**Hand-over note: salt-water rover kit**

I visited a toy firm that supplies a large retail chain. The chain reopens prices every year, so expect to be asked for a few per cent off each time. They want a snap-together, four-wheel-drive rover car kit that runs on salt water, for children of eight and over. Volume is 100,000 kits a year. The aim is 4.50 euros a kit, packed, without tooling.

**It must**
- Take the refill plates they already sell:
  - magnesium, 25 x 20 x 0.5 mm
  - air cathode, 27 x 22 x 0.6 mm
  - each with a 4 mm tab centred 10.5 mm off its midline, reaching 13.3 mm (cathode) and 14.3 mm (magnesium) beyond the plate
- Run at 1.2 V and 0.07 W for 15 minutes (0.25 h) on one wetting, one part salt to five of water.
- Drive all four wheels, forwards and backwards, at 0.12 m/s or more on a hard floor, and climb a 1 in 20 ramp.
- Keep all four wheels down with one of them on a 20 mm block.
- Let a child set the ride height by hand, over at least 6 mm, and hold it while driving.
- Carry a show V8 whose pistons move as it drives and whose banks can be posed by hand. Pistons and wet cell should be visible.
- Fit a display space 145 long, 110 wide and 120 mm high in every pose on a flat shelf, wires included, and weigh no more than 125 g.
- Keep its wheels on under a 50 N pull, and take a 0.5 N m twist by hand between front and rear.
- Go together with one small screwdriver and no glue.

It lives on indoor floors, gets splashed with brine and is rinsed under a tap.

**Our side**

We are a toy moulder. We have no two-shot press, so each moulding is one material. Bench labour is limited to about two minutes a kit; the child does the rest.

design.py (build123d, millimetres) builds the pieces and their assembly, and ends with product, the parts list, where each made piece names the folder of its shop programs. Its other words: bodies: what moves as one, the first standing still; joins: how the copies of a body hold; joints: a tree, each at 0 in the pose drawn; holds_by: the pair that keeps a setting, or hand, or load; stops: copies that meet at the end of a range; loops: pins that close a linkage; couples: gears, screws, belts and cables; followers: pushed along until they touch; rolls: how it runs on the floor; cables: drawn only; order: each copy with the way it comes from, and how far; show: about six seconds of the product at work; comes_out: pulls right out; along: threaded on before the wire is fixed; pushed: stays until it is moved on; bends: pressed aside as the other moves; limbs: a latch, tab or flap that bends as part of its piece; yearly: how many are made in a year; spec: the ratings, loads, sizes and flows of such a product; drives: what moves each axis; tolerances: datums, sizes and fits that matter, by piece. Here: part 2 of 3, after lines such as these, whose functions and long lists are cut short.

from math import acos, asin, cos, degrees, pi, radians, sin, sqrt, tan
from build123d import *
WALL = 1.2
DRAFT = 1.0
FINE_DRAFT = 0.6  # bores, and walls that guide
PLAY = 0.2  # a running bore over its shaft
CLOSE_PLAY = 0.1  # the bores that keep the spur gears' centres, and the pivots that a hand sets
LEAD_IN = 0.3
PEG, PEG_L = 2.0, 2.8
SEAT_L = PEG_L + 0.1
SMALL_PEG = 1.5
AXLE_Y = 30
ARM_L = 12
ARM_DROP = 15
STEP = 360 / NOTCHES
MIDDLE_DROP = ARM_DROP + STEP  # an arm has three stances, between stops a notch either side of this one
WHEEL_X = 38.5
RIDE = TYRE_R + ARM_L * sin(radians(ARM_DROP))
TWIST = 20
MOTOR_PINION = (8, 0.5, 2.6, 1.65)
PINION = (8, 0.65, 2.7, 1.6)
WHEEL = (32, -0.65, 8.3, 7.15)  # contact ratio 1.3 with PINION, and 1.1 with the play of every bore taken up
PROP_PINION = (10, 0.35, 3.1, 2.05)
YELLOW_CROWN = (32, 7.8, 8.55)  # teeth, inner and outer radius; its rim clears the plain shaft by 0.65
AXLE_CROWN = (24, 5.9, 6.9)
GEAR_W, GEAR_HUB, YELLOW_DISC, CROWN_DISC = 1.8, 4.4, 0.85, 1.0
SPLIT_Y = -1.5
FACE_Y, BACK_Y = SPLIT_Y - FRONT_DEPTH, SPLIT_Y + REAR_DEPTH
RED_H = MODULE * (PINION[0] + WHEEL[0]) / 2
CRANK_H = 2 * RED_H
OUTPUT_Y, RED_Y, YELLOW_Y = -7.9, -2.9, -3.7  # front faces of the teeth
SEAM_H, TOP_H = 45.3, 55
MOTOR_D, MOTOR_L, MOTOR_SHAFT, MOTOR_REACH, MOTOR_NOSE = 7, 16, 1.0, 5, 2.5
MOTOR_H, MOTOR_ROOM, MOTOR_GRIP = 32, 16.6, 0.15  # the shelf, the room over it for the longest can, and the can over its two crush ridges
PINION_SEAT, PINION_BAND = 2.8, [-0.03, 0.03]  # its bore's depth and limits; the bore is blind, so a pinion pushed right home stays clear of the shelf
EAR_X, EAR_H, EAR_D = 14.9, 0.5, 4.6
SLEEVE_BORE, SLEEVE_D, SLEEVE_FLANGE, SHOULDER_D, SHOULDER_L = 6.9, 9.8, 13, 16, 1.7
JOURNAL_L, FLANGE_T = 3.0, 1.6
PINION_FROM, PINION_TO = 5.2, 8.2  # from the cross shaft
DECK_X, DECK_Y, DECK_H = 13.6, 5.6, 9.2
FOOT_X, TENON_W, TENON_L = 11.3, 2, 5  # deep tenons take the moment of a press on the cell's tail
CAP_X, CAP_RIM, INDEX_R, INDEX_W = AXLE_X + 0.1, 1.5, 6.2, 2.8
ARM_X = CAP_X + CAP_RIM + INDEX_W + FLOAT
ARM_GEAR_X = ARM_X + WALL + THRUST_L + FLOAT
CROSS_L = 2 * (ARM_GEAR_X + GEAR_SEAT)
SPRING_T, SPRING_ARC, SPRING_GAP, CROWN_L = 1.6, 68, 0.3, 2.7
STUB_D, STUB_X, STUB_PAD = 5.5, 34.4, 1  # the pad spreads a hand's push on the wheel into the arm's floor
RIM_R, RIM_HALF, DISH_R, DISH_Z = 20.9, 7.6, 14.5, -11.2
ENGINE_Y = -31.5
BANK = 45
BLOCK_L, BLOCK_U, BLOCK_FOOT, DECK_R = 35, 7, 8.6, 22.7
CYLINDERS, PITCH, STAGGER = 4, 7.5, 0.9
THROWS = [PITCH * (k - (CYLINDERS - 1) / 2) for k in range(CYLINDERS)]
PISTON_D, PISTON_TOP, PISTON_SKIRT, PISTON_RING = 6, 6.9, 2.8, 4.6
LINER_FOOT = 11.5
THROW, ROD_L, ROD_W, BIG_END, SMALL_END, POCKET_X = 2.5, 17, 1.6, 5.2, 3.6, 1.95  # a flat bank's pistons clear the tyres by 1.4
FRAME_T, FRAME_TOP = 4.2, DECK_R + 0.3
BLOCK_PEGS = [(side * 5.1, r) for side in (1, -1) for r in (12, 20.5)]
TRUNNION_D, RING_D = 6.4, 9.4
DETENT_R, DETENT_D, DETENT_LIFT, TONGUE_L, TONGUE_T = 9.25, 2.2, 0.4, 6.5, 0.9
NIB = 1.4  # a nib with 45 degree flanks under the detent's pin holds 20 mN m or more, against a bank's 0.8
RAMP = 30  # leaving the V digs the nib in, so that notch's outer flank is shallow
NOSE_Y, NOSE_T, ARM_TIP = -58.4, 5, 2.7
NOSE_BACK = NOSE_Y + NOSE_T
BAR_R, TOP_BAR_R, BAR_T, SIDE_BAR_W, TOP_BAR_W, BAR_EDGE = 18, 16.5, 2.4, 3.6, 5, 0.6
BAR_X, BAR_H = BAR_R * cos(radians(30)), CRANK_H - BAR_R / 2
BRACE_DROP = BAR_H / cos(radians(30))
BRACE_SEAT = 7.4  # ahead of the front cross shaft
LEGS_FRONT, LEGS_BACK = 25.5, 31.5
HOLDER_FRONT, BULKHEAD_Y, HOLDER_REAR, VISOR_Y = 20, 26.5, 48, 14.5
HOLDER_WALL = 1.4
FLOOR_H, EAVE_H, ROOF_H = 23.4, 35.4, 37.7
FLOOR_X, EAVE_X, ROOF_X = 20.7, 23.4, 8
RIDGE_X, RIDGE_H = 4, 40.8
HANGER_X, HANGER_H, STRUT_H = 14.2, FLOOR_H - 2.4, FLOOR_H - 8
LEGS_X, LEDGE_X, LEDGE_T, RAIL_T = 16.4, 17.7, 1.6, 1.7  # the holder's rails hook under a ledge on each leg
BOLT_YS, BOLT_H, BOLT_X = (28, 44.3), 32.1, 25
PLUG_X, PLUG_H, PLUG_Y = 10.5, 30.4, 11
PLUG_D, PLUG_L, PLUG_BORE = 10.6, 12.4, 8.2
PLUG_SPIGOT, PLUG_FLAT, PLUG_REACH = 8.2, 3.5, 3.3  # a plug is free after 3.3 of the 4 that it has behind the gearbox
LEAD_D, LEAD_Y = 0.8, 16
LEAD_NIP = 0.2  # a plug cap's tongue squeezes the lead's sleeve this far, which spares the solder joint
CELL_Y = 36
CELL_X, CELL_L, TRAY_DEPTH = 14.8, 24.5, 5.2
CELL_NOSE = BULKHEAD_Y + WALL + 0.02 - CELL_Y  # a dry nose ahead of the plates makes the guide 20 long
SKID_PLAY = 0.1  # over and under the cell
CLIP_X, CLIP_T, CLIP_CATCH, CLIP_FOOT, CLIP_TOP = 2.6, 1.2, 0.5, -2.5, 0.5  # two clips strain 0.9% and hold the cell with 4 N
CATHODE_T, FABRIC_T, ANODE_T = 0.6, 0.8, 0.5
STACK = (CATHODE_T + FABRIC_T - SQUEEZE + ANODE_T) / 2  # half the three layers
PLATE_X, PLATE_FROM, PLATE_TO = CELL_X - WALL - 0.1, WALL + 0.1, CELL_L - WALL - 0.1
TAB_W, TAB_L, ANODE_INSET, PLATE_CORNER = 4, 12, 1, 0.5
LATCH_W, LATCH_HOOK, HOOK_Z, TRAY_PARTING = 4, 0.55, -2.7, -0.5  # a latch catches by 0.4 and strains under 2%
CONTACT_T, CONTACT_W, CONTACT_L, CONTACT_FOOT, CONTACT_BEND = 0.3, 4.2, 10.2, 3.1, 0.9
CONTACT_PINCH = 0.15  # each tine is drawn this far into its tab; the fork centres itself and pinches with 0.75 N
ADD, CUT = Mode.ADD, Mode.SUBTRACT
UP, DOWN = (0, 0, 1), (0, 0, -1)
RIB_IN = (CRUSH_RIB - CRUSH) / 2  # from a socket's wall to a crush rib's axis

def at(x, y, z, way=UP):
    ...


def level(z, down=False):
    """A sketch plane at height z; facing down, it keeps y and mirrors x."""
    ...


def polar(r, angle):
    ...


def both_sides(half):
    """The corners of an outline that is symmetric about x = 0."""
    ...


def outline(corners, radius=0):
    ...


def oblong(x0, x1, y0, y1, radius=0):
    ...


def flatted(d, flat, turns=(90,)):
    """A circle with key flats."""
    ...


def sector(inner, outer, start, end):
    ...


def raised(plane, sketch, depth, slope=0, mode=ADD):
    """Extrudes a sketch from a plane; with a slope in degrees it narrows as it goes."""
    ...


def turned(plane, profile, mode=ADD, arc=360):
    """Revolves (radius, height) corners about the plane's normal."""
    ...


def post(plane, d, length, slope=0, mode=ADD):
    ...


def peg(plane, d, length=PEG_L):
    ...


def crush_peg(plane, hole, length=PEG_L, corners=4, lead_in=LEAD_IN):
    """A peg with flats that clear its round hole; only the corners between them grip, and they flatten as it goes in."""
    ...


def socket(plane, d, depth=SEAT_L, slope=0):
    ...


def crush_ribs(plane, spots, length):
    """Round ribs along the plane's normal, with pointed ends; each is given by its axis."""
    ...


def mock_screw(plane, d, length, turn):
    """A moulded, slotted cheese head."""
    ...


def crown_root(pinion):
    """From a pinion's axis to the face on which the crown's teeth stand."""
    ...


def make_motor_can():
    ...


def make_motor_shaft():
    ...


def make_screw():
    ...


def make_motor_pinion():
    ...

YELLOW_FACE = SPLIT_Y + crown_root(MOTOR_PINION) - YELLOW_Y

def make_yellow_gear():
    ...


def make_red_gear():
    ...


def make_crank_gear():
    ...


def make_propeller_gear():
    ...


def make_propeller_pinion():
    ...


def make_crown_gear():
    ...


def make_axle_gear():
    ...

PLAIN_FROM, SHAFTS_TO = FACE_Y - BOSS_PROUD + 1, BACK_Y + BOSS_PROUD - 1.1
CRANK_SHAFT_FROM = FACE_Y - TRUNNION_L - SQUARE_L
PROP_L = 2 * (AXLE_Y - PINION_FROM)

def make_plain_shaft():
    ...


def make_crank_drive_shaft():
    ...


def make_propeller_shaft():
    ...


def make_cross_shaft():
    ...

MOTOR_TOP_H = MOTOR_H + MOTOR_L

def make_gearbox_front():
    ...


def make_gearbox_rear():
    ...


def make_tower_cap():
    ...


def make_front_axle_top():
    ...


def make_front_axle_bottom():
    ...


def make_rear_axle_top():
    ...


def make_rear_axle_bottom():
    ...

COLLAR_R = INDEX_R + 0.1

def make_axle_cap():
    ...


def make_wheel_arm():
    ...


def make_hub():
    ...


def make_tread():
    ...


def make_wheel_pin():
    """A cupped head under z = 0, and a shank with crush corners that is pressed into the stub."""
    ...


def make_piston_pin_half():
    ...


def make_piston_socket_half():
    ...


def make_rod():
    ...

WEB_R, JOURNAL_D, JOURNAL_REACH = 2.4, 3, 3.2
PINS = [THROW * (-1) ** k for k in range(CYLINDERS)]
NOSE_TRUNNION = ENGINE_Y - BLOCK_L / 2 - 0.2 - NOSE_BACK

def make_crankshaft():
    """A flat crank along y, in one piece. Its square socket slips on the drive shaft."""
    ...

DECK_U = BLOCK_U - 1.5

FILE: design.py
def make_cylinder_block():
    """Four cylinders up z, along y; the crank's axis is y."""
    end, under = BLOCK_L / 2, DECK_R - WALL
    bores = [y + STAGGER for y in THROWS]
    with BuildPart() as block:
        raised(level(under), oblong(-DECK_U, DECK_U, -end + 0.5, end - 0.5), WALL)
        for y in bores:
            post(at(0, y, under, DOWN), PISTON_D + 2.9, under - LINER_FOOT, FINE_DRAFT)
            turned(at(0, y, DECK_R), [(0, 0), (PISTON_D / 2 + 1.2, 0), (PISTON_D / 2 + 0.9, 0.4), (0, 0.4)])
        for y in (y + PITCH / 2 for y in bores[:-1]):  # ribs between the cylinders
            raised(level(under, True), oblong(-BLOCK_U, BLOCK_U, y - 0.8, y + 0.8), under - LINER_FOOT, FINE_DRAFT)
            raised(Plane.XZ.offset(-y - 0.8), outline(both_sides([(BLOCK_U, under), (DECK_U, DECK_R)])), 1.6)
        for side in (1, -1):
            raised(level(BLOCK_FOOT), oblong(side * (BLOCK_U - 1.15), side * BLOCK_U, -end + 0.5, end - 0.5), SEAT_L)  # sills
            raised(Plane.YZ.offset(-BLOCK_U), outline([(side * end, BLOCK_FOOT), (side * end, DECK_R), (side * (end - 1.8), DECK_R), (side * (end - 1.65), BLOCK_FOOT)]), 2 * BLOCK_U)
            for u, r in BLOCK_PEGS:
                crush_peg(at(u, side * end, r, (0, side, 0)), SMALL_PEG, 2.4)
            raised(Plane.XZ.offset(-end - 0.1), outline([(side * BLOCK_U, under), (side * DECK_U, DECK_R), (side * (BLOCK_U + 1), DECK_R + 0.1), (side * (BLOCK_U + 1), under)]), BLOCK_L + 0.2, mode=CUT)
        for y in bores:
            socket(at(0, y, LINER_FOOT), PISTON_D + PLAY + 0.2, DECK_R + 0.4 - LINER_FOOT, 0.55)
            turned(at(0, y, DECK_R + 0.1), [(0, 0), (PISTON_D / 2 + 0.05, 0), (PISTON_D / 2 + 0.4, LEAD_IN), (0, LEAD_IN)], CUT)  # the pistons go in from above
    return block.part


RING_T = FRAME_T / 2 - 0.08
SHOULDER_U = (TOP_BAR_R - BAR_T / 2 - TOP_BAR_W / 2 + BAR_EDGE) * sin(radians(BANK)) - 0.02  # meets the top bar in the V setting


def detent_pin(play=0):
    """A bank's detent pin, with its nib toward the crank; or with play its notch."""
    r, tip = DETENT_D / 2 + play, NIB + play
    with BuildSketch() as pin:
        with BuildLine():
            ThreePointArc(polar(r, -45), (0, r), polar(r, 225))
            Polyline(polar(r, 225), (tip - r * sqrt(2), -tip), (r * sqrt(2) - tip, -tip), polar(r, -45))
        make_face()
    return pin.sketch.moved(Pos(0, DETENT_R))


def end_frame(ring_outside, detent_side=0):
    """A bank's end: r is y, and z runs from the block outward. The two banks' rings lie side by side on one trunnion."""
    ring = FRAME_T - RING_T if ring_outside else 0
    plain = [(3.4, 5.3), (6, 6.4), (BLOCK_U + 0.15, 7.7), (BLOCK_U + 0.15, DECK_R - 1.2), (DECK_U + 0.2, FRAME_TOP)]
    inboard = [*plain[:3], (SHOULDER_U, 11.6), (SHOULDER_U, 17.4), *plain[3:]] if detent_side else plain
    with BuildPart() as frame:
        raised(level(0), outline([(-x * (detent_side or 1), y) for x, y in (*inboard, *((-x, y) for x, y in reversed(plain)))]), FRAME_T, DRAFT)
        with BuildSketch(level(ring)):
            Circle(RING_D / 2)
            Polygon(*both_sides([(2.8, 3), (3.3, 5.6)]), align=None)
        extrude(amount=RING_T)
        socket(level(ring), TRUNNION_D + CLOSE_PLAY, RING_T)
        with BuildSketch(level(FRAME_T)):
            with Locations((0, 16.2)):
                Rectangle(7, 7.2)
            with Locations((0, 19.8)):
                Circle(2.6, mode=CUT)
            with Locations((-1.7, 13), (1.7, 13)):
                Circle(0.8, mode=CUT)
        extrude(amount=-SEAT_L, mode=CUT)
        raised(Plane.YZ.offset(-3), outline([(FRAME_TOP - 2, FRAME_T), (FRAME_TOP + 0.3, FRAME_T), (FRAME_TOP + 0.3, FRAME_T - 1.5)]), 6, mode=CUT)  # the scoop between its ears
        for u, r in BLOCK_PEGS:
            socket(at(u, r, 0), SMALL_PEG, FRAME_T)
        coring = [(-1.1, 1.1, 18.9, 21.4)]  # from the block's side
        coring += [(detent_side * 3.3, detent_side * 5.9, 7.9, 9.9), (-detent_side * 4.8, -detent_side * 8.1, 14, 17)] if detent_side else [(-5.8, 5.8, 7.8, 9.9)]
        for sides in coring:
            raised(level(0), oblong(*sides, 0.4), SEAT_L, DRAFT, CUT)
        if detent_side:  # a sprung tongue whose pin rides on the nose
            root = -detent_side * TONGUE_L
            with BuildSketch(mode=Mode.PRIVATE) as slot:
                add(oblong(0, root, DETENT_R - NIB - 0.3, DETENT_R + TONGUE_T / 2 + 1))
                with Locations((0, DETENT_R - (NIB - DETENT_D / 2) / 2)):
                    Circle((NIB + DETENT_D / 2) / 2 + 1)
                add(detent_pin(), mode=CUT)
                add(oblong(0, root, DETENT_R - TONGUE_T / 2, DETENT_R + TONGUE_T / 2), mode=CUT)
            raised(level(FRAME_T, True), mirror(slot.sketch, Plane.YZ, mode=Mode.PRIVATE), FRAME_T, FINE_DRAFT, CUT)
            raised(level(FRAME_T), detent_pin(), 2.1)
            chamfer(frame.edges().group_by(Axis.Z)[-1], 0.2)
    return frame.part


def make_front_frame_left():
    return end_frame(True, 1)


def make_front_frame_right():
    return end_frame(False, -1)


def make_rear_frame_left():
    return end_frame(False)


def make_rear_frame_right():
    return end_frame(True)


def make_nose():
    """The three-armed nose, on its back; y is up."""
    high, land = NOSE_T - 1, DETENT_R - NIB + DETENT_LIFT
    notch, floor = detent_pin(0.02), DETENT_R - NIB - 0.02
    corner = notch.vertices().group_by(Axis.Y)[0].sort_by(Axis.X)[-1].X
    ramp = [(0, floor), (corner, floor), (corner + 1 / tan(radians(RAMP)), floor + 1), (0, floor + 1)]
    with BuildPart() as nose:
        post(level(0), 15.2, high, DRAFT)
        with BuildSketch():  # the notched rim that holds each bank in V or flat
            Circle(land)
            add(sector(5, DETENT_R - 0.2, 90 - BANK, 90 + BANK))
            for start in (180, 335):
                add(sector(5, DETENT_R - 0.2, start, start + 25))
            add(sector(land - 0.8, land + 3, 215, 325), mode=CUT)
            for side in (1, -1):
                add(notch.rotate(Axis.Z, -side * BANK), mode=CUT)
                add(outline([(side * x, y) for x, y in ramp]).rotate(Axis.Z, -side * BANK), mode=CUT)
        extrude(amount=1.7)
        for angle, reach in ((0, TOP_BAR_R), (120, BAR_R), (240, BAR_R)):
            arm = Plane.XY.rotated((0, 0, angle))
            raised(arm, outline(both_sides([(3.7, 5), (3.5, reach + 0.9), (1.9, reach + ARM_TIP)])), high, DRAFT)
            raised(arm.offset(WALL), oblong(-2.3, 2.3, 8, reach - 0.5), high - WALL, mode=CUT)
            coils = [9 + (reach - 12.3) / 3 * k for k in range(4)]
            rings = [corner for r in coils for corner in ((1.3, r - 0.45), (2.4, r - 0.3), (2.4, r + 0.3), (1.3, r + 0.45))]
            turned(Plane((0, 0, WALL), x_dir=-arm.x_dir, z_dir=arm.y_dir), [(0, 7.9), (1.3, 7.9), *rings, (1.3, reach - 1), (0, reach - 1)], arc=180)  # a mock spring
            mock_screw(at(*polar(reach, angle + 90), WALL), 4.9, NOSE_T - WALL, angle + 40)
            socket(at(*polar(reach, angle + 90), 0), PEG)
        for angle in (-90, 90):  # the flat setting's notches run on through the arms' flanks
            raised(level(0), notch.rotate(Axis.Z, angle), high, mode=CUT)
        turned(level(high), [(0, 0), (6.2, 0), (6.1, 0.7), (5.7, 1), (0, 1)])
        for angle in (0, 120, 240):
            raised(Plane.XY.rotated((0, 0, angle)).offset(NOSE_T - 0.5), oblong(-0.45, 0.45, 1.6, 5), 0.5, mode=CUT)
        turned(level(0), [(TRUNNION_D / 2, 0), (6.3, 0), (6.2, high - 0.6), (TRUNNION_D / 2 + 0.08, high - 0.6)], CUT)
        turned(level(0), [(0, 0), (TRUNNION_D / 2, 0), (TRUNNION_D / 2 - 0.04, LEAD_IN - NOSE_TRUNNION), (TRUNNION_D / 2 - LEAD_IN, -NOSE_TRUNNION), (0, -NOSE_TRUNNION)])
        socket(level(-NOSE_TRUNNION), JOURNAL_D + PLAY, NOSE_TRUNNION + high - 0.6, FINE_DRAFT)
    return nose.part


BAR_L = FACE_Y - NOSE_BACK


def tie_bar(width):
    """A bar along y with a peg at each end."""
    with BuildSketch() as section:
        Rectangle(width, BAR_T)
        chamfer(section.vertices(), BAR_EDGE)
    raised(Plane.XZ.offset(-BAR_L), section.sketch, BAR_L)
    crush_peg(at(0, 0, 0, (0, -1, 0)), PEG)
    crush_peg(at(0, BAR_L, 0, (0, 1, 0)), PEG)


def make_top_bar():
    with BuildPart() as bar:
        tie_bar(TOP_BAR_W)
    return bar.part


def make_side_bar():
    seat = -AXLE_Y - BRACE_SEAT - NOSE_BACK
    with BuildPart() as bar:
        tie_bar(SIDE_BAR_W)
        brace = [(0, 0.3), (5.2, 0.3), (BRACE_DROP + 1.5, seat - 3.6), (BRACE_DROP + 1.5, seat), (BRACE_DROP - 1.5, seat), (BRACE_DROP - 1.5, seat - 2.6), (3.8, 3.2), (0, 3.2)]
        raised(level(-BAR_T / 2), outline(brace), BAR_T)
        peg(at(BRACE_DROP, seat, 0, (0, 1, 0)), PEG)
    return bar.part


# Cell holder; y is up and z runs to the rear

LEGS_TOP, HEEL_T = FLOOR_H - 0.1, 1.6
LEDGE_H = LEGS_TOP - LEDGE_T
LEGS_WINDOW = [(2.2, DECK_H + HEEL_T), (10.9, DECK_H + HEEL_T), (12.2, LEDGE_H), (2.2, LEDGE_H)]


def make_legs():
    """The frame between rear axle and holder; z = 0 lies over the cross shaft."""
    front, back, top = AXLE_Y - LEGS_FRONT, LEGS_BACK - AXLE_Y, LEGS_TOP
    half, foot = TENON_W / 2 - 0.03, DECK_H - TENON_L
    tenon = [(FOOT_X - half, DECK_H), (FOOT_X - half, foot + 0.4), (FOOT_X - half + LEAD_IN, foot), (FOOT_X + half - LEAD_IN, foot), (FOOT_X + half, foot + 0.4), (FOOT_X + half, DECK_H)]
    edge = outline(both_sides([*tenon, (13.4, DECK_H), (15.6, DECK_H + 2.2), (15.6, DECK_H + 7), (LEGS_X, top - 4), (LEGS_X, LEDGE_H), (LEDGE_X, LEDGE_H), (LEDGE_X, top)]))
    with BuildPart() as legs:
        raised(level(0), edge, back)
        raised(level(0, True), edge, front, FINE_DRAFT)
        raised(level(-front, True), oblong(-11.5, 11.5, DECK_H + 0.15, DECK_H + 3.1), 3.9, DRAFT)  # the rail across its foot
        fillet(legs.edges().group_by(Axis.Z)[0].filter_by(Axis.X), 1.3)
        for side in (1, -1):
            raised(level(back), oblong(side * 9.4, side * 13.2, DECK_H, DECK_H + HEEL_T), DECK_Y - back, FINE_DRAFT)  # a heel behind each tenon
            raised(level(back, True), outline([(side * x, h) for x, h in LEGS_WINDOW]), front + back, DRAFT, CUT)
            raised(level(back, True), outline([(side * x, h) for x, h in ((12.3, DECK_H + 2.4), (14.3, DECK_H + 2.4), (14.3, DECK_H + 7), (15, top - 4.2), (13.2, top - 4.2))]), front + back - WALL, DRAFT, CUT)
            for k in range(3):
                raised(level(-front), oblong(side * 15.2, side * 17, DECK_H + 3 + 1.5 * k, DECK_H + 3.7 + 1.5 * k), SEAT_L, mode=CUT)
            inside = TENON_W / 2 - RIB_IN + 0.03
            crush_ribs(Plane((side * FOOT_X, DECK_H, 0), x_dir=(1, 0, 0), z_dir=(0, -1, 0)), [(inside, 0), (-inside, 0), (0, back - RIB_IN + 0.03), (0, RIB_IN - 0.03 - front)], TENON_L - 0.3)
            crush_peg(at(side * HANGER_X, HANGER_H, back), PEG)
        raised(level(back, True), oblong(-1, 1, DECK_H + HEEL_T, LEDGE_H), front + back - WALL, DRAFT, CUT)  # cored from behind
    return legs.part


HOLDER_EDGE = both_sides([(FLOOR_X, FLOOR_H), (EAVE_X, EAVE_H), (ROOF_X, ROOF_H)])
BULKHEAD_Z = BULKHEAD_Y - LEGS_BACK
ROOF_GAP = both_sides([(7.6, BULKHEAD_Z + WALL), (8.2, 4.5), (13, 11.5), (13.6, HOLDER_REAR - LEGS_BACK + 1)])
FLOOR_GAP = both_sides([(5, 6), (11, 9), (11.4, HOLDER_REAR - LEGS_BACK + 1)])
GUIDE_WALL = HOLDER_WALL - 0.15  # at the mouth


def holder_room(inset, rails=False):
    with BuildSketch() as room:
        add(outline(HOLDER_EDGE))
        offset(amount=-inset, kind=Kind.INTERSECTION)
        for side in (1, -1) if rails else ():
            add(oblong(side * (CELL_X - 0.3), side * (CELL_X + 0.75), FLOOR_H, PLUG_H - 4.2), mode=CUT)
    return room.sketch


def make_cell_holder():
    front, rear, visor, back = LEGS_BACK - HOLDER_FRONT, HOLDER_REAR - LEGS_BACK, LEGS_BACK - VISOR_Y, BULKHEAD_Z + WALL
    with BuildPart() as holder:
        raised(level(0), outline(HOLDER_EDGE), rear, FINE_DRAFT)
        raised(level(0, True), outline(HOLDER_EDGE), front, FINE_DRAFT)
        for side in (1, -1):
            for y in BOLT_YS:
                start = EAVE_X - 1.6
                bolt, high = at(side * start, BOLT_H, y - LEGS_BACK, (side, 0, 0)), BOLT_X - start
                turned(bolt, [(0, 0), (3, 0), (2.95, high - 1.4), (2.6, high - 0.9), (1.8, high - 0.5), (0, high - 0.5)])  # a domed washer
                mock_screw(bolt, 3.2, high + 0.2, 20)
        raised(level(-front), holder_room(HOLDER_WALL - 0.1), front + BULKHEAD_Z, FINE_DRAFT, CUT)
        raised(level(rear, True), holder_room(GUIDE_WALL, rails=True), rear - back, FINE_DRAFT, CUT)
        raised(level(-front + 0.5, True), oblong(-ROOF_X + 0.3, ROOF_X - 0.3, ROOF_H - 1.28, ROOF_H - 0.14), visor - front + 0.5, FINE_DRAFT)
        ridge = [(RIDGE_X + 0.8, ROOF_H - 0.5), (RIDGE_X - 0.6, RIDGE_H)]
        with BuildSketch(level(back)):
            Polygon(*both_sides(ridge), align=None)
        with BuildSketch(level(-visor + 0.4)):
            Polygon(*both_sides([(RIDGE_X + 0.4, ROOF_H - 0.5), (RIDGE_X - 0.9, RIDGE_H - 2)]), align=None)
        loft(ruled=True)
        with BuildSketch(level(back)):
            Polygon(*both_sides([(RIDGE_X - 0.8, ROOF_H), (RIDGE_X - 1.5, RIDGE_H - WALL)]), align=None)
        with BuildSketch(level(back - 8)):
            Polygon(*both_sides([(RIDGE_X - 1.1, ROOF_H + 0.12), (RIDGE_X - 1.5, RIDGE_H - WALL - 1.3)]), align=None)
        loft(ruled=True, mode=CUT)
        raised(Plane.XZ.offset(-RIDGE_H - 1), outline(ROOF_GAP), 8, mode=CUT)
        raised(Plane.XZ.offset(-FLOOR_H - 2), outline(FLOOR_GAP), 3, mode=CUT)  # air reaches the cathode
        raised(level(BULKHEAD_Z), oblong(-CLIP_X - 0.1, CLIP_X + 0.1, PLUG_H + CLIP_FOOT - 0.5, PLUG_H + CLIP_TOP + 0.5), WALL, mode=CUT)  # the cell's clips catch in front of it
        mouth = PLUG_Y + PLUG_L - LEGS_BACK
        for side in (1, -1):
            inner, outer = PLUG_X - PLUG_FLAT - WALL, PLUG_X + PLUG_FLAT + WALL
            pillar = [(inner, FLOOR_H + 0.6), (outer, FLOOR_H + 0.6), (outer, EAVE_H + 0.6), (inner, ROOF_H - 0.6)]
            raised(level(BULKHEAD_Z, True), outline([(-side * x, h) for x, h in pillar]), BULKHEAD_Z - mouth, DRAFT)
            raised(Plane((side * PLUG_X, PLUG_H, mouth), x_dir=(1, 0, 0), z_dir=UP), flatted(PLUG_SPIGOT, PLUG_FLAT, (0, 180)), back - mouth, FINE_DRAFT, CUT)
            raised(level(0), oblong(side * (HANGER_X - 2.1), side * (HANGER_X + 2.1), STRUT_H, FLOOR_H + 0.5, 0.4), SEAT_L)  # a strut that bears on the legs when the cell's tail is pressed
            socket(at(side * HANGER_X, HANGER_H, 0), PEG)
            lip, wall, under = LEGS_X + 0.1, LEDGE_X + 0.1, LEDGE_H - 0.05
            rail = [(wall, FLOOR_H + 0.5), (wall, under), (lip, under), (lip, under - RAIL_T), (wall + RAIL_T - 0.6, under - RAIL_T), (wall + RAIL_T, under - RAIL_T + 0.6), (wall + RAIL_T, FLOOR_H + 0.5)]
            raised(level(0, True), outline([(side * x, h) for x, h in rail]), LEGS_BACK - LEGS_FRONT, FINE_DRAFT)  # keeps that press from levering the pegs out
    return holder.part


CONTACT_Y = PLUG_Y + PLUG_L + PLUG_REACH - 0.1 - CONTACT_L  # the fork's tips lie just inside the spigot
PLUG_FLOOR = CONTACT_Y + CONTACT_T - PLUG_Y
LEAD_SLOT_W, LEAD_SLOT_L = 2.2, LEAD_Y - PLUG_Y + LEAD_D / 2
PEEP_X, PEEP_Z, PEEP_D = -2.9, 2, 1.2


def make_plug_body():
    """Mouth on z = 0, and on top a spigot whose two flats stand the fork upright; y is up."""
    outer, bore, end = PLUG_D / 2, PLUG_BORE / 2, PLUG_L + PLUG_REACH
    wide, high = TAB_W / 2 + 0.3, STACK + 0.2
    with BuildPart() as body:
        turned(level(0), [(bore + 0.2, 0), (outer - 0.3, 0), (outer, 0.4), (outer - 0.16, PLUG_L), (0, PLUG_L), (0, PLUG_FLOOR), (bore - 0.05, PLUG_FLOOR), (bore, SEAT_L), (bore, LEAD_IN)])
        raised(level(PLUG_L), flatted(PLUG_SPIGOT - CLOSE_PLAY, PLUG_FLAT - CLOSE_PLAY / 2, (0, 180)), PLUG_REACH, FINE_DRAFT)
        chamfer(body.edges().group_by(Axis.Z)[-1], LEAD_IN)
        ribs = [(side * (PLUG_FLAT - RIB_IN), 0) for side in (1, -1)] + [(0, side * (PLUG_SPIGOT / 2 - RIB_IN)) for side in (1, -1)]
        crush_ribs(level(PLUG_L), ribs, 1.8)  # short, so that a hand can swap the plugs
        raised(level(end, True), oblong(-0.65, 0.65, -CONTACT_W / 2 - 0.35, CONTACT_W / 2 + 0.35), end - PLUG_FLOOR - WALL, FINE_DRAFT, CUT)  # the fork's room
        raised(level(end, True), oblong(-wide, wide, -high, high), end - PLUG_FLOOR - WALL, FINE_DRAFT, CUT)  # guides the cell's tab, which then can't overbend a tine
        raised(level(end - 0.5), oblong(-wide, wide, -high, high), 0.5, -25, CUT)
        raised(level(PLUG_FLOOR), oblong(-0.8, CONTACT_T / 2 + 0.05, -CONTACT_W / 2, CONTACT_W / 2), WALL, mode=CUT)
        raised(level(0), oblong(-LEAD_SLOT_W / 2, LEAD_SLOT_W / 2, bore - 0.8, outer + 1), LEAD_SLOT_L, DRAFT, CUT)
        post(at(PEEP_X, outer, PEEP_Z, (0, -1, 0)), PEEP_D, outer - 1, mode=CUT)  # the cap shows through it
    return body.part


def make_plug_cap():
    """Its head lies under z = 0; its tongue nips the lead in the slot, and its pin holds the contact down."""
    head, reach = 3.4, PLUG_FLOOR - CONTACT_T
    with BuildPart() as cap:
        turned(level(0), [(0, 0.5 - head), (2.5, 0.5 - head), (2.8, -head), (3.7, -head), (4.5, 0.9 - head), (4.6, 0), (0, 0)])
        crush_peg(level(0), PLUG_BORE, corners=8)
        post(level(PEG_L, True), 5.7, PEG_L + head - 1.7, DRAFT, CUT)
        raised(level(0), oblong(-LEAD_SLOT_W / 2 + 0.1, LEAD_SLOT_W / 2 - 0.1, 3.3, PLUG_D / 2), LEAD_SLOT_L - LEAD_D + LEAD_NIP, DRAFT)
        post(Plane((-2, -0.9, 1.7 - head), x_dir=(-2, -0.9, 0), z_dir=UP), 2.5, reach + head - 1.7, FINE_DRAFT)
    return cap.part


def contact_blank():
    """The fork's outline; x runs from the foot to the tips."""
    touch, jaw = CONTACT_L - 1.1, STACK - CONTACT_PINCH
    return [(CONTACT_L, CONTACT_W / 2), (CONTACT_L, 1.3), (touch + 0.15, jaw), (touch - 0.15, jaw), (touch - 1, 1.6), (2, 1.45)]


def make_contact():
    """A fork in the plane z = 0, with a foot bent up at x = 0 that the lead is soldered to."""
    bend, half = CONTACT_T + CONTACT_BEND, contact_blank()
    with BuildPart() as contact:
        raised(level(0), outline([(bend, -CONTACT_W / 2), *((x, -y) for x, y in half), *reversed(half), (bend, CONTACT_W / 2)]), CONTACT_T)
        with BuildSketch(Plane.XZ):
            with Locations((bend, bend)):
                add(sector(CONTACT_BEND, bend, 180, 270))
            add(oblong(0, CONTACT_T, bend, CONTACT_FOOT))
        extrude(amount=CONTACT_W / 2, both=True)
    return contact.part


# The cell; its origin is the middle of the three layers at the front of their well

def electrode(inset, side):
    """A plate with a tab at the front, on one side."""
    x, front, rear = PLATE_X - inset, PLATE_FROM + inset, PLATE_TO - inset
    tab = min(PLUG_X + TAB_W / 2, x)
    corners = [(x, rear), (-x, rear), (-x, front), (tab - TAB_W, front), (tab - TAB_W, -TAB_L), (tab, -TAB_L)] + ([(tab, front), (x, front)] if tab < x else [])
    return [(side * a, b) for a, b in corners]


def make_air_cathode():
    with BuildPart() as plate:
        raised(level(0), outline(electrode(0, -1)), CATHODE_T)
    return plate.part


def make_separator():
    with BuildPart() as fabric:
        raised(level(0), oblong(-PLATE_X, PLATE_X, PLATE_FROM, PLATE_TO, PLATE_CORNER), FABRIC_T)
    return fabric.part


def make_anode():
    with BuildPart() as plate:
        raised(level(0), outline(electrode(ANODE_INSET, 1), PLATE_CORNER), ANODE_T)
    return plate.part


TAB_FROM, TAB_TO = PLUG_X - TAB_W / 2 - 0.1, PLUG_X + TAB_W / 2 + 0.1
TRAY_RIBS = 6
CLIP_BAY, CLIP_EDGE = CLIP_X + 1.2, BULKHEAD_Y - CELL_Y
SKID_YS = (CELL_NOSE + 1.2, HOLDER_REAR - CELL_Y)


def guide_inset(y):
    """From the holder's outline to a skid at y: its wall, the draft of its core, and the play."""
    return GUIDE_WALL + (HOLDER_REAR - CELL_Y - y) * tan(radians(FINE_DRAFT)) + SKID_PLAY


def make_cell_tray():
    floor, band, middle = WALL - TRAY_DEPTH, -STACK - 0.9, CELL_L / 2
    with BuildPart() as tray:
        raised(level(band), oblong(-CELL_X, CELL_X, CELL_NOSE, CELL_L, 1), STACK - band)
        raised(level(band, True), oblong(0.6 - CELL_X, CELL_X - 0.6, CELL_NOSE + 0.1, CELL_L - 0.1, 1), TRAY_DEPTH + band, DRAFT)
        raised(level(-STACK), oblong(WALL - CELL_X, CELL_X - WALL, WALL, CELL_L - WALL), 2 * STACK, mode=CUT)
        raised(level(-STACK, True), oblong(1.8 - CELL_X, CELL_X - 1.8, 1.4, CELL_L - 1.4), -STACK - floor, DRAFT, CUT)
        step = (CELL_L - 2.8) / (TRAY_RIBS + 1)
        for k in range(1, TRAY_RIBS + 1):  # the cathode lies on ribs, with air all round them
            raised(level(floor), oblong(-11, 11, 1.4 + k * step - 0.6, 1.4 + k * step + 0.6), -STACK - floor, DRAFT)
            if k > 2:
                for side in (1, -1):
                    raised(level(-TRAY_DEPTH), oblong(side * 2, side * 10, 1.4 + (k + 0.5) * step - 0.6, 1.4 + (k + 0.5) * step + 0.6), WALL, mode=CUT)
        raised(level(floor), oblong(-0.6, 0.6, 1, CELL_L - 1), -STACK - floor, DRAFT)
        for down in (False, True):
            raised(level(TRAY_PARTING, down), oblong(-CLIP_BAY, CLIP_BAY, CELL_NOSE - 1, 0), TRAY_DEPTH, -DRAFT, CUT)
        edge, peak = CLIP_X + 0.1, CLIP_X + 0.1 + CLIP_CATCH
        clip = [(CLIP_X - CLIP_T, 0.5), (CLIP_X, 0.5), (CLIP_X, CLIP_EDGE + 0.1), (peak, CLIP_EDGE - 0.62), (peak, CLIP_EDGE - 0.9), (edge - 0.5, CLIP_EDGE - 3), (CLIP_X - CLIP_T, CLIP_EDGE - 3)]
        for side in (1, -1):  # a clip, a skid, and a sump that the tab bridges, so that brine can't creep to the contact
            raised(level(CLIP_FOOT), outline([(side * x, y) for x, y in clip]), CLIP_TOP - CLIP_FOOT)
            skid = [(y, FLOOR_H + guide_inset(y) - PLUG_H) for y in SKID_YS]
            raised(Plane.YZ.offset(side * 12.3 - 0.6), outline([*skid, *((y, 0.2 - TRAY_DEPTH) for y in reversed(SKID_YS))]), 1.2)
            raised(level(STACK, True), oblong(side * (CLIP_BAY + 1.3), side * (CELL_X - 1.75), CELL_NOSE + 1.3, 0), STACK - floor, DRAFT, CUT)
        raised(level(-STACK), oblong(-TAB_TO, -TAB_FROM, CELL_NOSE - 1, WALL), 2 * STACK, mode=CUT)
        raised(level(STACK - ANODE_T), oblong(TAB_FROM, TAB_TO, CELL_NOSE - 1, WALL), ANODE_T, mode=CUT)
        backing = [(CELL_NOSE + 0.1, -STACK), (CELL_NOSE + 0.1, STACK - ANODE_T), (-TAB_L, STACK - ANODE_T), (-TAB_L, 0.4 - STACK), (0.6 - TAB_L, -STACK)]
        raised(Plane.YZ.offset(TAB_FROM + 0.1), outline(backing), TAB_W)  # backs the anode's tab
        for side in (1, -1):  # hooks for the cover's latches
            raised(Plane.XZ.offset(-middle - LATCH_W / 2), outline([(side * x, z) for x, z in ((CELL_X - 0.8, HOOK_Z), (CELL_X + LATCH_HOOK, HOOK_Z), (CELL_X + LATCH_HOOK, HOOK_Z + 0.5), (CELL_X - 0.05, TRAY_PARTING), (CELL_X - 0.8, TRAY_PARTING))]), LATCH_W)
    return tray.part


COVER_EAVE, COVER_TOP, COVER_FLAT_X = 4.1, 5.4, 6.7
COVER_RIDGE_END = 14.5
LATCH_GAP, LATCH_ROOT, LATCH_X, LATCH_T = LATCH_W / 2 + 2.4, 2.8, CELL_X + 0.15, 1.12


def cover_roof(drop):
    """Trims what stands above the cover's gabled top, or drop below it."""
    gable = [(20, COVER_EAVE - drop - 5.2 * (COVER_TOP - COVER_EAVE) / (CELL_X - COVER_FLAT_X)), (COVER_FLAT_X, COVER_TOP - drop)]
    raised(Plane.XZ.offset(-CELL_L - 1), outline([*both_sides(gable), (-20, 9), (20, 9)]), CELL_L + 11, mode=CUT)


def cover_ridge(inset):
    """The ridge that carries on the holder's, or its hollow."""
    foot, ridge, ends = COVER_TOP - 0.1 - 1.5 * inset, RIDGE_H - PLUG_H, []
    for y, top, lean in ((CELL_NOSE + 0.15 + inset, ridge - inset, 0.2), (COVER_RIDGE_END - inset, ridge - 1.8 - inset, -0.2)):
        with BuildSketch(Plane((0, y, foot), x_dir=(1, 0, 0), z_dir=(0, foot - top, lean))) as end:
            Polygon(*both_sides([(RIDGE_X + 0.6 - inset, 0), (RIDGE_X - 0.6 - inset * 0.8, top - foot)]), align=None)
        ends.append(end.sketch)
    loft(ends, ruled=True)


def cover_outline(inset):
    return oblong(inset - CELL_X, CELL_X - inset, CELL_NOSE + inset, CELL_L - inset, 0.8 if not inset else 0)


def make_cell_cover():
    middle = CELL_L / 2
    with BuildPart(mode=Mode.PRIVATE) as room:
        raised(level(STACK), cover_outline(WALL), COVER_TOP, DRAFT)
        cover_roof(WALL)
        cover_ridge(WALL)
        for y in (WALL / 2, 6, CELL_L - 6):  # a wall over the well's front, and ribs that press the anode on the fabric
            raised(level(STACK), oblong(-CELL_X, CELL_X, y - 0.52, y + 0.52), RIDGE_H - PLUG_H, -FINE_DRAFT, CUT)
    with BuildPart() as cover:
        raised(level(STACK), cover_outline(0), COVER_TOP, DRAFT)
        cover_roof(0)
        cover_ridge(0)
        raised(level(STACK), oblong(-CELL_X - 1, CELL_X + 1, middle - LATCH_GAP, middle + LATCH_GAP), LATCH_ROOT - STACK, mode=CUT)  # the latches hang free
        for side in (1, -1):
            for y in (0.6, 6, 11.4):  # ribs on the ridge's flanks
                top = RIDGE_H - PLUG_H - 1.8 * (y - CELL_NOSE) / (COVER_RIDGE_END - CELL_NOSE) - 0.7
                rib = [(RIDGE_X - 0.9, COVER_TOP - 0.2), (RIDGE_X + 0.9, COVER_TOP - 0.2), (RIDGE_X + 0.2, top), (RIDGE_X - 0.9, top)]
                raised(Plane.XZ.offset(-y - 0.5), outline([(side * x, z) for x, z in rib]), 1)
            slope, ends = (ROOF_H - EAVE_H) / (EAVE_X - ROOF_X), []
            for y in SKID_YS:  # a skid under the holder's roof
                crest = [(x, EAVE_H + (EAVE_X - x) * slope - guide_inset(y) * sqrt(1 + slope ** 2) - PLUG_H) for x in (CELL_X - 0.2, CELL_X - WALL)]
                with BuildSketch(Plane.XZ.offset(-y), mode=Mode.PRIVATE) as end:
                    Polygon(*((side * x, z) for x, z in (*crest, (CELL_X - WALL, COVER_EAVE - 0.2), (CELL_X - 0.2, COVER_EAVE - 0.2))), align=None)
                ends.append(end.sketch)
            loft(ends, ruled=True)
        add(room.part, mode=CUT)
        raised(Plane.YZ.offset(-CELL_X + 1), outline([(CELL_L - 4.5, COVER_EAVE - 0.2), (CELL_L - 0.3, COVER_EAVE - 0.2), (CELL_L - 0.4, COVER_TOP + 0.6), (CELL_L - 1.6, COVER_TOP + 0.6)]), 4.5)
        raised(Plane.YZ.offset(CELL_X - 5.5), outline([(CELL_L - 4.5, COVER_EAVE - 0.2), (CELL_L - 0.3, COVER_EAVE - 0.2), (CELL_L - 0.4, COVER_TOP + 0.6), (CELL_L - 1.6, COVER_TOP + 0.6)]), 4.5)
        lip = STACK - ANODE_T + 0.03
        for side in (1, -1):
            for y in (6, CELL_L - 6):  # lips that place the anode and centre the cover in the tray
                raised(level(lip), oblong(side * (PLATE_X - 0.9), side * PLATE_X, y - 0.5, y + 0.5), STACK - lip)
            for y0, y1 in ((PLATE_FROM, PLATE_FROM + 0.9), (PLATE_TO - 0.9, PLATE_TO)):
                raised(level(lip), oblong(side * 6.1, side * 7.1, y0, y1), STACK - lip)
                raised(level(COVER_TOP - 0.7, True), oblong(side * 6.02, side * 7.18, y0 - 0.7, y1 + 0.7), COVER_TOP - 0.7 - STACK, DRAFT)
            outer, foot = LATCH_X + LATCH_T, HOOK_Z - 1.2
            root = [(CELL_X - 0.5, LATCH_ROOT), (outer - 0.02, LATCH_ROOT), (outer - 0.04, LATCH_ROOT + 0.6), (outer - 0.6, LATCH_ROOT + WALL), (CELL_X - 0.5, LATCH_ROOT + WALL)]
            for y in (middle - LATCH_W / 2 - 0.75, middle + LATCH_W / 2 + 0.75):  # each latch is two legs and a bar
                for reach, way in ((LATCH_ROOT - STACK, UP), (STACK - foot - 0.4, DOWN)):
                    raised(Plane((side * (LATCH_X + outer) / 2, y, STACK), x_dir=(1, 0, 0), z_dir=way), oblong(-LATCH_T / 2, LATCH_T / 2, -0.65, 0.65), reach, FINE_DRAFT)
                raised(Plane.XZ.offset(-y - 0.62), outline([(side * x, z) for x, z in root]), 1.24)
            bar = [(LATCH_X, HOOK_Z - 0.05), (outer, HOOK_Z - 0.05), (outer, foot), (LATCH_X + 0.3, foot), (LATCH_X, foot + 0.4)]
            raised(Plane.XZ.offset(-middle - LATCH_W / 2 - 1.33), outline([(side * x, z) for x, z in bar]), LATCH_W + 2.66)
        raised(Plane.YZ.offset(-TAB_TO + 0.1), outline([(CELL_NOSE + WALL - 0.1, CATHODE_T - STACK), (CELL_NOSE + WALL - 0.1, STACK), (0.6 - TAB_L, STACK), (-TAB_L, STACK - 0.3), (-TAB_L, CATHODE_T - STACK)]), TAB_TO - TAB_FROM - 0.2)  # backs the cathode's tab
    return cover.part


# Places

X, Y, Z = (1, 0, 0), (0, 1, 0), UP
LEFT, RIGHT, FORE, AFT = X, (-1, 0, 0), (0, -1, 0), Y


def point(x, y, h):
    return [x, y, RIDE + h]


def place(x, y, h, z_dir=UP, x_dir=X):
    return Plane(point(x, y, h), x_dir=x_dir, z_dir=z_dir).location


def forward(x, y, h):
    return place(x, y, h, FORE)


def rearward(x, y, h):
    return place(x, y, h, AFT, RIGHT)


CORNERS = {"front left": (1, -1), "front right": (-1, -1), "rear left": (1, 1), "rear right": (-1, 1)}
BANKS = {"left": 1, "right": -1}


def corner(side, end, x, along=0, drop=ARM_DROP):
    """At a wheel arm: z outward, x from the cross shaft to the wheel."""
    y, h = end * cos(radians(drop)), -sin(radians(drop))
    return place(side * x, end * AXLE_Y + along * y, along * h, (side, 0, 0), (0, y, h))


def bank(side):
    """On the crank's axis, in the engine's middle: z up the cylinders."""
    return place(0, ENGINE_Y, CRANK_H) * Rot(0, side * BANK, 0)


def cylinder(side, k):
    """The crank pin's and the wrist pin's place in one cylinder, as (u, y, r) in its bank."""
    pin = PINS[k]
    u, r, y = pin * cos(radians(BANK)), side * pin * sin(radians(BANK)), THROWS[k] + side * STAGGER
    return (u, y, r), (0, y, r + sqrt(ROD_L ** 2 - u ** 2))


def rod_place(side, k):
    pin = cylinder(side, k)[0]
    return bank(side) * Pos(pin) * Rot(0, -degrees(asin(pin[0] / ROD_L)), 0) * Rot(90, 0, 0)


def piston_place(side, k, turn):
    return bank(side) * Pos(cylinder(side, k)[1]) * Rot(0, 0, turn) * Rot(90, 0, 0)


def frame_place(side, end):
    return bank(side) * Pos(0, end * BLOCK_L / 2, 0) * Rot(0, 0, 90 + 90 * end) * Rot(90, 0, 0)


def axle_place(end):
    return place(0, end * AXLE_Y, 0) * Rot(0, 0, 90 + 90 * end)


EIGHT = [(side, k) for side in BANKS.values() for k in range(CYLINDERS)]

if __name__ == "__main__":
    pinion, crown, cross_shaft, cap = make_propeller_pinion(), make_crown_gear(), make_cross_shaft(), make_axle_cap()
    arm, axle_gear, hub, tread, pin = make_wheel_arm(), make_axle_gear(), make_hub(), make_tread(), make_wheel_pin()
    block, rod, pin_half, socket_half = make_cylinder_block(), make_rod(), make_piston_pin_half(), make_piston_socket_half()
    side_bar, plug_body, plug_cap, contact = make_side_bar(), make_plug_body(), make_plug_cap(), make_contact()
    motor, cell = place(0, SPLIT_Y, MOTOR_H, DOWN), place(0, CELL_Y, PLUG_H)
    assembly = Compound(children=[
        forward(0, SPLIT_Y, 0) * make_gearbox_front(),  # Gearbox front-1
        rearward(0, SPLIT_Y, 0) * make_gearbox_rear(),  # Gearbox rear-1
        forward(EAR_X, SPLIT_Y - WALL, EAR_H) * make_screw(),  # Screw-1
        place(0, SPLIT_Y, SEAM_H) * make_tower_cap(),  # Tower cap-1
        motor * make_motor_can(),  # Motor can-1
        motor * make_motor_shaft(),  # Motor shaft-1
        motor * Pos(0, 0, MOTOR_REACH - PINION_SEAT) * make_motor_pinion(),  # Motor pinion-1
        forward(0, YELLOW_Y + YELLOW_FACE, CRANK_H) * make_yellow_gear(),  # Yellow gear-1
        forward(0, RED_Y + GEAR_W, RED_H) * make_red_gear(),  # Red gear-1
        rearward(0, PLAIN_FROM, RED_H) * make_plain_shaft(),  # Plain shaft-1
        rearward(0, OUTPUT_Y, CRANK_H) * make_crank_gear(),  # Crank gear-1
        rearward(0, CRANK_SHAFT_FROM, CRANK_H) * make_crank_drive_shaft(),  # Crank drive shaft-1
        rearward(0, OUTPUT_Y, 0) * make_propeller_gear(),  # Propeller gear-1
        rearward(0, -PROP_L / 2, 0) * make_propeller_shaft(),  # Propeller shaft-1
        *[axle_place(end) * Pos(0, PINION_TO, 0) * Rot(90, 0, 0) * pinion for end in (-1, 1)],  # Propeller pinion
        axle_place(-1) * make_front_axle_top(),  # Front axle top-1
        axle_place(-1) * make_front_axle_bottom(),  # Front axle bottom-1
        axle_place(1) * make_rear_axle_top(),  # Rear axle top-1
        axle_place(1) * make_rear_axle_bottom(),  # Rear axle bottom-1
        *[axle_place(end) * Pos(crown_root(PROP_PINION), 0, 0) * Rot(0, -90, 0) * crown for end in (-1, 1)],  # Crown gear
        *[axle_place(end) * Pos(CROSS_L / 2, 0, 0) * Rot(0, -90, 0) * cross_shaft for end in (-1, 1)],  # Cross shaft
        *[corner(*c, CAP_X, drop=MIDDLE_DROP) * cap for c in CORNERS.values()],  # Axle cap
        *[corner(*c, ARM_X) * arm for c in CORNERS.values()],  # Wheel arm
        *[corner(*c, ARM_GEAR_X) * axle_gear for c in CORNERS.values()],  # Axle gear
        *[corner(*c, WHEEL_X, ARM_L) * hub for c in CORNERS.values()],  # Hub
        *[corner(*c, WHEEL_X, ARM_L) * tread for c in CORNERS.values()],  # Tread
        *[corner(*c, STUB_X, ARM_L) * Rot(180, 0, 0) * pin for c in CORNERS.values()],  # Wheel pin
        place(0, ENGINE_Y, CRANK_H) * make_crankshaft(),  # Crankshaft-1
        *[rod_place(*c) * rod for c in EIGHT],  # Rod
        *[piston_place(*c, 0) * pin_half for c in EIGHT],  # Piston pin half
        *[piston_place(*c, 180) * socket_half for c in EIGHT],  # Piston socket half
        *[bank(side) * Rot(0, 0, 90 - 90 * side) * block for side in BANKS.values()],  # Cylinder block
        frame_place(1, -1) * make_front_frame_left(),  # Front frame left-1
        frame_place(-1, -1) * make_front_frame_right(),  # Front frame right-1
        frame_place(1, 1) * make_rear_frame_left(),  # Rear frame left-1
        frame_place(-1, 1) * make_rear_frame_right(),  # Rear frame right-1
        forward(0, NOSE_BACK, CRANK_H) * make_nose(),  # Nose-1
        place(0, NOSE_BACK, CRANK_H + TOP_BAR_R) * make_top_bar(),  # Top bar-1
        *[place(side * BAR_X, NOSE_BACK, BAR_H) * Rot(0, 90 + side * 30, 0) * side_bar for side in (1, -1)],  # Side bar
        rearward(0, AXLE_Y, 0) * make_legs(),  # Legs-1
        rearward(0, LEGS_BACK, 0) * make_cell_holder(),  # Cell holder-1
        *[rearward(side * PLUG_X, PLUG_Y, PLUG_H) * plug_body for side in (1, -1)],  # Plug body
        *[rearward(side * PLUG_X, PLUG_Y, PLUG_H) * plug_cap for side in (1, -1)],  # Plug cap
        *[place(side * PLUG_X - CONTACT_T / 2, CONTACT_Y, PLUG_H, LEFT, AFT) * contact for side in (1, -1)],  # Contact
        cell * make_cell_tray(),  # Cell tray-1
        cell * Pos(0, 0, -STACK) * make_air_cathode(),  # Air cathode-1
        cell * Pos(0, 0, CATHODE_T - STACK) * make_separator(),  # Separator-1
        cell * Pos(0, 0, STACK - ANODE_T) * make_anode(),  # Anode-1
        cell * make_cell_cover(),  # Cell cover-1
    ])

WHITE, BLUE = "white plastic", "#1a6fd0 translucent plastic"
MOULDED = {
    ("ABS", WHITE): ["Gearbox front", "Gearbox rear", "Tower cap", "Front axle top", "Front axle bottom", "Rear axle top", "Rear axle bottom", "Axle cap", "Axle gear", "Hub", "Wheel pin",
                     "Crankshaft", "Rod", "Piston pin half", "Piston socket half", "Front frame left", "Front frame right", "Rear frame left", "Rear frame right",
                     "Nose", "Top bar", "Side bar", "Legs", "Cell holder", "Plug body"],
    ("PC", BLUE): ["Wheel arm", "Cylinder block", "Plug cap", "Cell tray", "Cell cover"],
    ("acetal (POM)", "yellow plastic"): ["Motor pinion", "Yellow gear"],
    ("acetal (POM)", "red plastic"): ["Red gear"],
    ("acetal (POM)", WHITE): ["Crank gear", "Propeller gear", "Propeller pinion", "Crown gear"],
    ("TPE", "black rubber"): ["Tread"],
}
MOTOR = "coreless motor 7 x 16, shaft 1, 1.5 V, 4 ohm, 18000 rpm, with leads"
TILT = 11
STAGE, FIRST_STAGE = WHEEL[0] / PINION[0], YELLOW_CROWN[0] / MOTOR_PINION[0]


def made(name, material, finish, **more):
    return {name: {"folder": name.lower().replace(" ", "_"), "material": material, "finish": finish, **more}}


def spot(location):
    return list(location.position)


def hinge(name, on, where, axis, **more):
    return {"name": name, "type": "hinge", "on": on, "moves": name, "at": where, "axis": axis, **more}


def put(*copies, way=None, travel=20):
    return {"put": list(copies), **({"from": list(way), "travel": travel} if way else {})}


def up_the_bank(side):
    return [side * sin(radians(BANK)), 0, cos(radians(BANK))]


def down_the_bore(side, k):
    """A piston's way out: until its skirt is clear, across until the rod's open end lies under the bore, and on through it."""
    (u, _, _), (_, _, wrist) = cylinder(side, k)
    moves = ((0, 0, DECK_R + 0.45 + PISTON_SKIRT - wrist), (-u, 0, 0), (0, 0, 25))
    return [list(Vector(move).rotate(Axis.Y, side * BANK)) for move in moves]


WHEELS = [(n, name, side, end) for n, (name, (side, end)) in enumerate(CORNERS.items(), 1)]
PISTONS = [(n, "left" if side > 0 else "right", side, k) for n, (side, k) in enumerate(EIGHT, 1)]
FRONT_AXLE, REAR_AXLE = ["Front axle top-1", "Front axle bottom-1"], ["Rear axle top-1", "Rear axle bottom-1"]
CELL = ["Cell tray-1", "Air cathode-1", "Separator-1", "Anode-1", "Cell cover-1"]


def lead(side, finish, loop):
    """From the motor's brush cap, out of the tower, through the air and down its plug's slot to the contact's foot."""
    x, pad = side * 1.2, side * PLUG_X + 1.6
    return {"d": LEAD_D, "finish": finish, "through": [
        ["front", point(x, SPLIT_Y, MOTOR_TOP_H), UP], ["front", point(x, SPLIT_Y, TOP_H + 1), UP],
        *[["front" if k < 3 else "waist", point(*p), way] for k, (p, way) in enumerate(loop)],
        ["waist", point(side * PLUG_X, LEAD_Y, PLUG_H + 6.2), DOWN], ["waist", point(side * PLUG_X, LEAD_Y, PLUG_H + 4.3), DOWN],
        ["waist", point(pad, CONTACT_Y - 0.2, PLUG_H + 1.2), (1, 0.15, -1)]]}


def act(seconds, driven, banks, more={}):
    return {"move": {"propeller shaft": driven, "left bank": banks, "right bank": banks, **more}, "seconds": seconds, "steady": True}


product = {
    "name": "Salt-water 4WD rover kit",
    "yearly": 100000,
    "pieces": {
        **{k: v for (material, finish), names in MOULDED.items() for name in names for k, v in made(name, material, finish).items()},
        **{k: v for name in ("Plain shaft", "Crank drive shaft", "Propeller shaft", "Cross shaft") for k, v in made(name, "cold-heading stainless steel 1.4401", "steel").items()},
        **made("Contact", "phosphor bronze", "nickel", flexible=True),
        **made("Separator", "fabric", "cream fabric"),
        "Anode": {"bought": "anode plate for a 1.5 V magnesium-air cell, magnesium AZ31B, 25 x 20 x 0.5 with tab", "material": "magnesium AZ31B", "finish": "grey metal", "grams": 0.5},
        "Air cathode": {"bought": "air cathode for a 1.5 V magnesium-air cell, carbon on nickel mesh, 27 x 22 x 0.6 with tab", "material": "carbon on nickel mesh", "finish": "black", "grams": 0.5},
        "Motor can": {"bought": MOTOR, "material": "steel, nickel plated", "finish": "nickel", "grams": 2.5},
        "Motor shaft": {"bought": MOTOR, "material": "stainless steel", "finish": "steel", "grams": 0.15},
        "Screw": {"bought": "TAPPING 2.2x6.5"},
    },
    "bodies": {
        "front": ["Gearbox front-1"],
        "motor": ["Motor shaft-1", "Motor pinion-1"],
        "yellow gear": ["Yellow gear-1"],
        "red gear": ["Red gear-1"],
        "propeller shaft": ["Propeller shaft-1", "Propeller gear-1", "Propeller pinion-1", "Propeller pinion-2"],
        "crank": ["Crank drive shaft-1", "Crank gear-1", "Crankshaft-1"],
        "waist": [*REAR_AXLE, "Axle cap-3", "Axle cap-4", "Legs-1", "Cell holder-1", *(f"{piece}-{n}" for piece in ("Plug body", "Plug cap", "Contact") for n in (1, 2))],
        "cell": CELL,
        "front cross shaft": ["Cross shaft-1", "Crown gear-1", "Axle gear-1", "Axle gear-2"],
        "rear cross shaft": ["Cross shaft-2", "Crown gear-2", "Axle gear-3", "Axle gear-4"],
        **{f"{name} arm": [f"Wheel arm-{n}", f"Wheel pin-{n}"] for n, name, *_ in WHEELS},
        **{f"{name} wheel": [f"Hub-{n}", f"Tread-{n}"] for n, name, *_ in WHEELS},
        **{f"{name} bank": [f"Cylinder block-{n}", f"Front frame {name}-1", f"Rear frame {name}-1"] for n, name in enumerate(BANKS, 1)},
        **{f"rod {n}": [f"Rod-{n}"] for n, *_ in PISTONS},
        **{f"piston {n}": [f"Piston pin half-{n}", f"Piston socket half-{n}"] for n, *_ in PISTONS},
    },
    # Each axle cap is keyed and pressed on a split spigot, the gearbox's shells pinch the motor, and each tread is stretched over its hub's studs.
    "joins": [
        *[["Gearbox front-1", copy, "press"] for copy in ("Gearbox rear-1", "Plain shaft-1", "Top bar-1", "Side bar-1", "Side bar-2")],
        *[["Nose-1", copy, "press"] for copy in ("Top bar-1", "Side bar-1", "Side bar-2")],
        *[["Tower cap-1", shell, "press"] for shell in ("Gearbox front-1", "Gearbox rear-1")],
        ["Motor pinion-1", "Motor shaft-1", "press"],
        *[[copy, "Propeller shaft-1", "press"] for copy in ("Propeller gear-1", "Propeller pinion-1", "Propeller pinion-2")],
        ["Crank gear-1", "Crank drive shaft-1", "press"],
        *[[f"Rod-{n}", "Crankshaft-1", "snap"] for n, *_ in PISTONS],
        [*FRONT_AXLE, "press"], [*REAR_AXLE, "press"],
        *[[f"Crown gear-{n}", f"Cross shaft-{n}", "press"] for n in (1, 2)],
        *[[f"Axle gear-{n}", f"Cross shaft-{1 if end < 0 else 2}", "press"] for n, _, _, end in WHEELS],
        *[[f"Wheel pin-{n}", f"Wheel arm-{n}", "press"] for n, *_ in WHEELS],
        *[[f"Piston pin half-{n}", f"Piston socket half-{n}", "press"] for n, *_ in PISTONS],
        *[[f"Cylinder block-{n}", f"{end} frame {name}-1", "press"] for n, name in enumerate(BANKS, 1) for end in ("Front", "Rear")],
        ["Legs-1", "Rear axle top-1", "press"], ["Legs-1", "Cell holder-1", "press"],
        # A plug's press in the holder is light: to swap it, a hand pulls it out of its socket and takes it away sideways
        *[[f"Plug body-{n}", copy, "press"] for n in (1, 2) for copy in ("Cell holder-1", f"Plug cap-{n}")],
        ["Cell cover-1", "Cell tray-1", "snap"],
    ],
    "joints": [
        hinge("propeller shaft", "front", point(0, 0, 0), Y),
        hinge("red gear", "front", point(0, RED_Y, RED_H), Y),
        hinge("yellow gear", "front", point(0, YELLOW_Y + 2, CRANK_H), Y),
        hinge("motor", "front", point(0, SPLIT_Y, MOTOR_H), Z),
        hinge("crank", "front", point(0, FACE_Y, CRANK_H), Y),
        hinge("waist", "front", point(0, BACK_Y + SHOULDER_L + JOURNAL_L / 2, 0), Y, range=[-TWIST, TWIST], holds_by="load", lifted=True),
        hinge("front cross shaft", "front", point(0, -AXLE_Y, 0), X),
        hinge("rear cross shaft", "waist", point(0, AXLE_Y, 0), X),
        *[hinge(f"{name} arm", "front" if end < 0 else "waist", spot(corner(side, end, ARM_X)), [-end, 0, 0], range=[0, 2 * STEP], lifted=True, holds_by=[f"{name} arm spring", f"Axle cap-{n}"])
          for n, name, side, end in WHEELS],
        *[hinge(f"{name} wheel", f"{name} arm", spot(corner(side, end, WHEEL_X + DISH_Z, ARM_L)), X) for _, name, side, end in WHEELS],
        *[hinge(f"{name} bank", "front", point(0, ENGINE_Y, CRANK_H), [0, side, 0], range=[0, 90 - BANK], holds_by=[f"{name} bank tongue", "Nose-1"])
          for name, side in BANKS.items()],
        *[hinge(f"rod {n}", "crank", spot(rod_place(side, k)), Y) for n, _, side, k in PISTONS],
        *[{"name": f"piston {n}", "type": "slide", "on": f"{name} bank", "moves": f"piston {n}", "at": spot(piston_place(side, k, 0)), "axis": up_the_bank(side),
           "range": [ROD_L + way * THROW - cylinder(side, k)[1][2] for way in (-1, 1)]} for n, name, side, k in PISTONS],
        {"name": "cell", "type": "slide", "on": "waist", "moves": "cell", "at": point(0, CELL_Y, PLUG_H), "axis": AFT, "range": [0, 25], "comes_out": True, "holds_by": ["left cell clip", "Cell holder-1"]},
    ],
    "stops": [
        *[{"joint": "waist", "at": angle, "between": ["Gearbox rear-1", "Rear axle top-1"]} for angle in (-TWIST, TWIST)],
        *[{"joint": f"{name} bank", "at": angle, "between": [f"Front frame {name}-1", bar]} for n, name in enumerate(BANKS, 1) for angle, bar in ((0, "Top bar-1"), (90 - BANK, f"Side bar-{n}"))],
        *[{"joint": f"{name} arm", "at": angle, "between": [f"Wheel arm-{n}", f"Axle cap-{n}"]} for n, name, *_ in WHEELS for angle in (0, 2 * STEP)],
        {"joint": "cell", "at": 0, "between": ["Cell cover-1", "Cell holder-1"]},
    ],
    "loops": [{"between": [f"rod {n}", f"piston {n}"], "at": spot(piston_place(side, k, 0)), "axis": Y} for n, _, side, k in PISTONS],
    "couples": [
        {"follows": "red gear", "drive": "propeller shaft", "ratio": -STAGE, "between": ["Red gear-1", "Propeller gear-1"]},
        {"follows": "yellow gear", "drive": "red gear", "ratio": -STAGE, "between": ["Yellow gear-1", "Red gear-1"]},
        {"follows": "motor", "drive": "yellow gear", "ratio": -FIRST_STAGE, "between": ["Motor pinion-1", "Yellow gear-1"]},
        {"follows": "crank", "drive": "red gear", "ratio": -1 / STAGE, "between": ["Crank gear-1", "Red gear-1"]},
        {"follows": "front cross shaft", "drive": "propeller shaft", "ratio": -PROP_PINION[0] / AXLE_CROWN[0], "between": ["Crown gear-1", "Propeller pinion-1"]},
    ],
    "limbs": [
        *[{"name": f"{name} arm spring", "of": f"Wheel arm-{n}", "box": [[-8.2, -1.5, -CROWN_L - 0.1], [-3.1, 7.4, -SPRING_GAP / 2]],
           "at": spot(corner(side, end, ARM_X) * Pos(*polar(COLLAR_R + SPRING_T / 2, 183 - SPRING_ARC), -CROWN_L / 2)), "axis": [-side, 0, 0], "range": [0, 6.5]} for n, name, side, end in WHEELS],
        *[{"name": f"{name} bank tongue", "of": f"Front frame {name}-1",
           "box": [[min(side * 1.3, -side * (TONGUE_L - 0.2)), DETENT_R - NIB - 0.15, -0.1], [max(side * 1.3, -side * (TONGUE_L - 0.2)), DETENT_R + 1.25, FRAME_T + 2.2]],
           "at": spot(frame_place(side, -1) * Pos(-side * (TONGUE_L - 0.2), DETENT_R, FRAME_T / 2)), "axis": [0, -side, 0], "range": [0, 5]} for name, side in BANKS.items()],
        *[{"name": f"{name} cell clip", "of": "Cell tray-1",
           "box": [[min(side * 1, side * (CLIP_BAY - 0.3)), CLIP_EDGE - 3.1, CLIP_FOOT - 0.1], [max(side * 1, side * (CLIP_BAY - 0.3)), -0.2, CLIP_TOP + 0.1]],
           "at": point(side * (CLIP_X - CLIP_T / 2), CELL_Y - 0.2, PLUG_H + (CLIP_FOOT + CLIP_TOP) / 2), "axis": [0, 0, -side], "range": [0, 3.3]} for name, side in BANKS.items()],
    ],
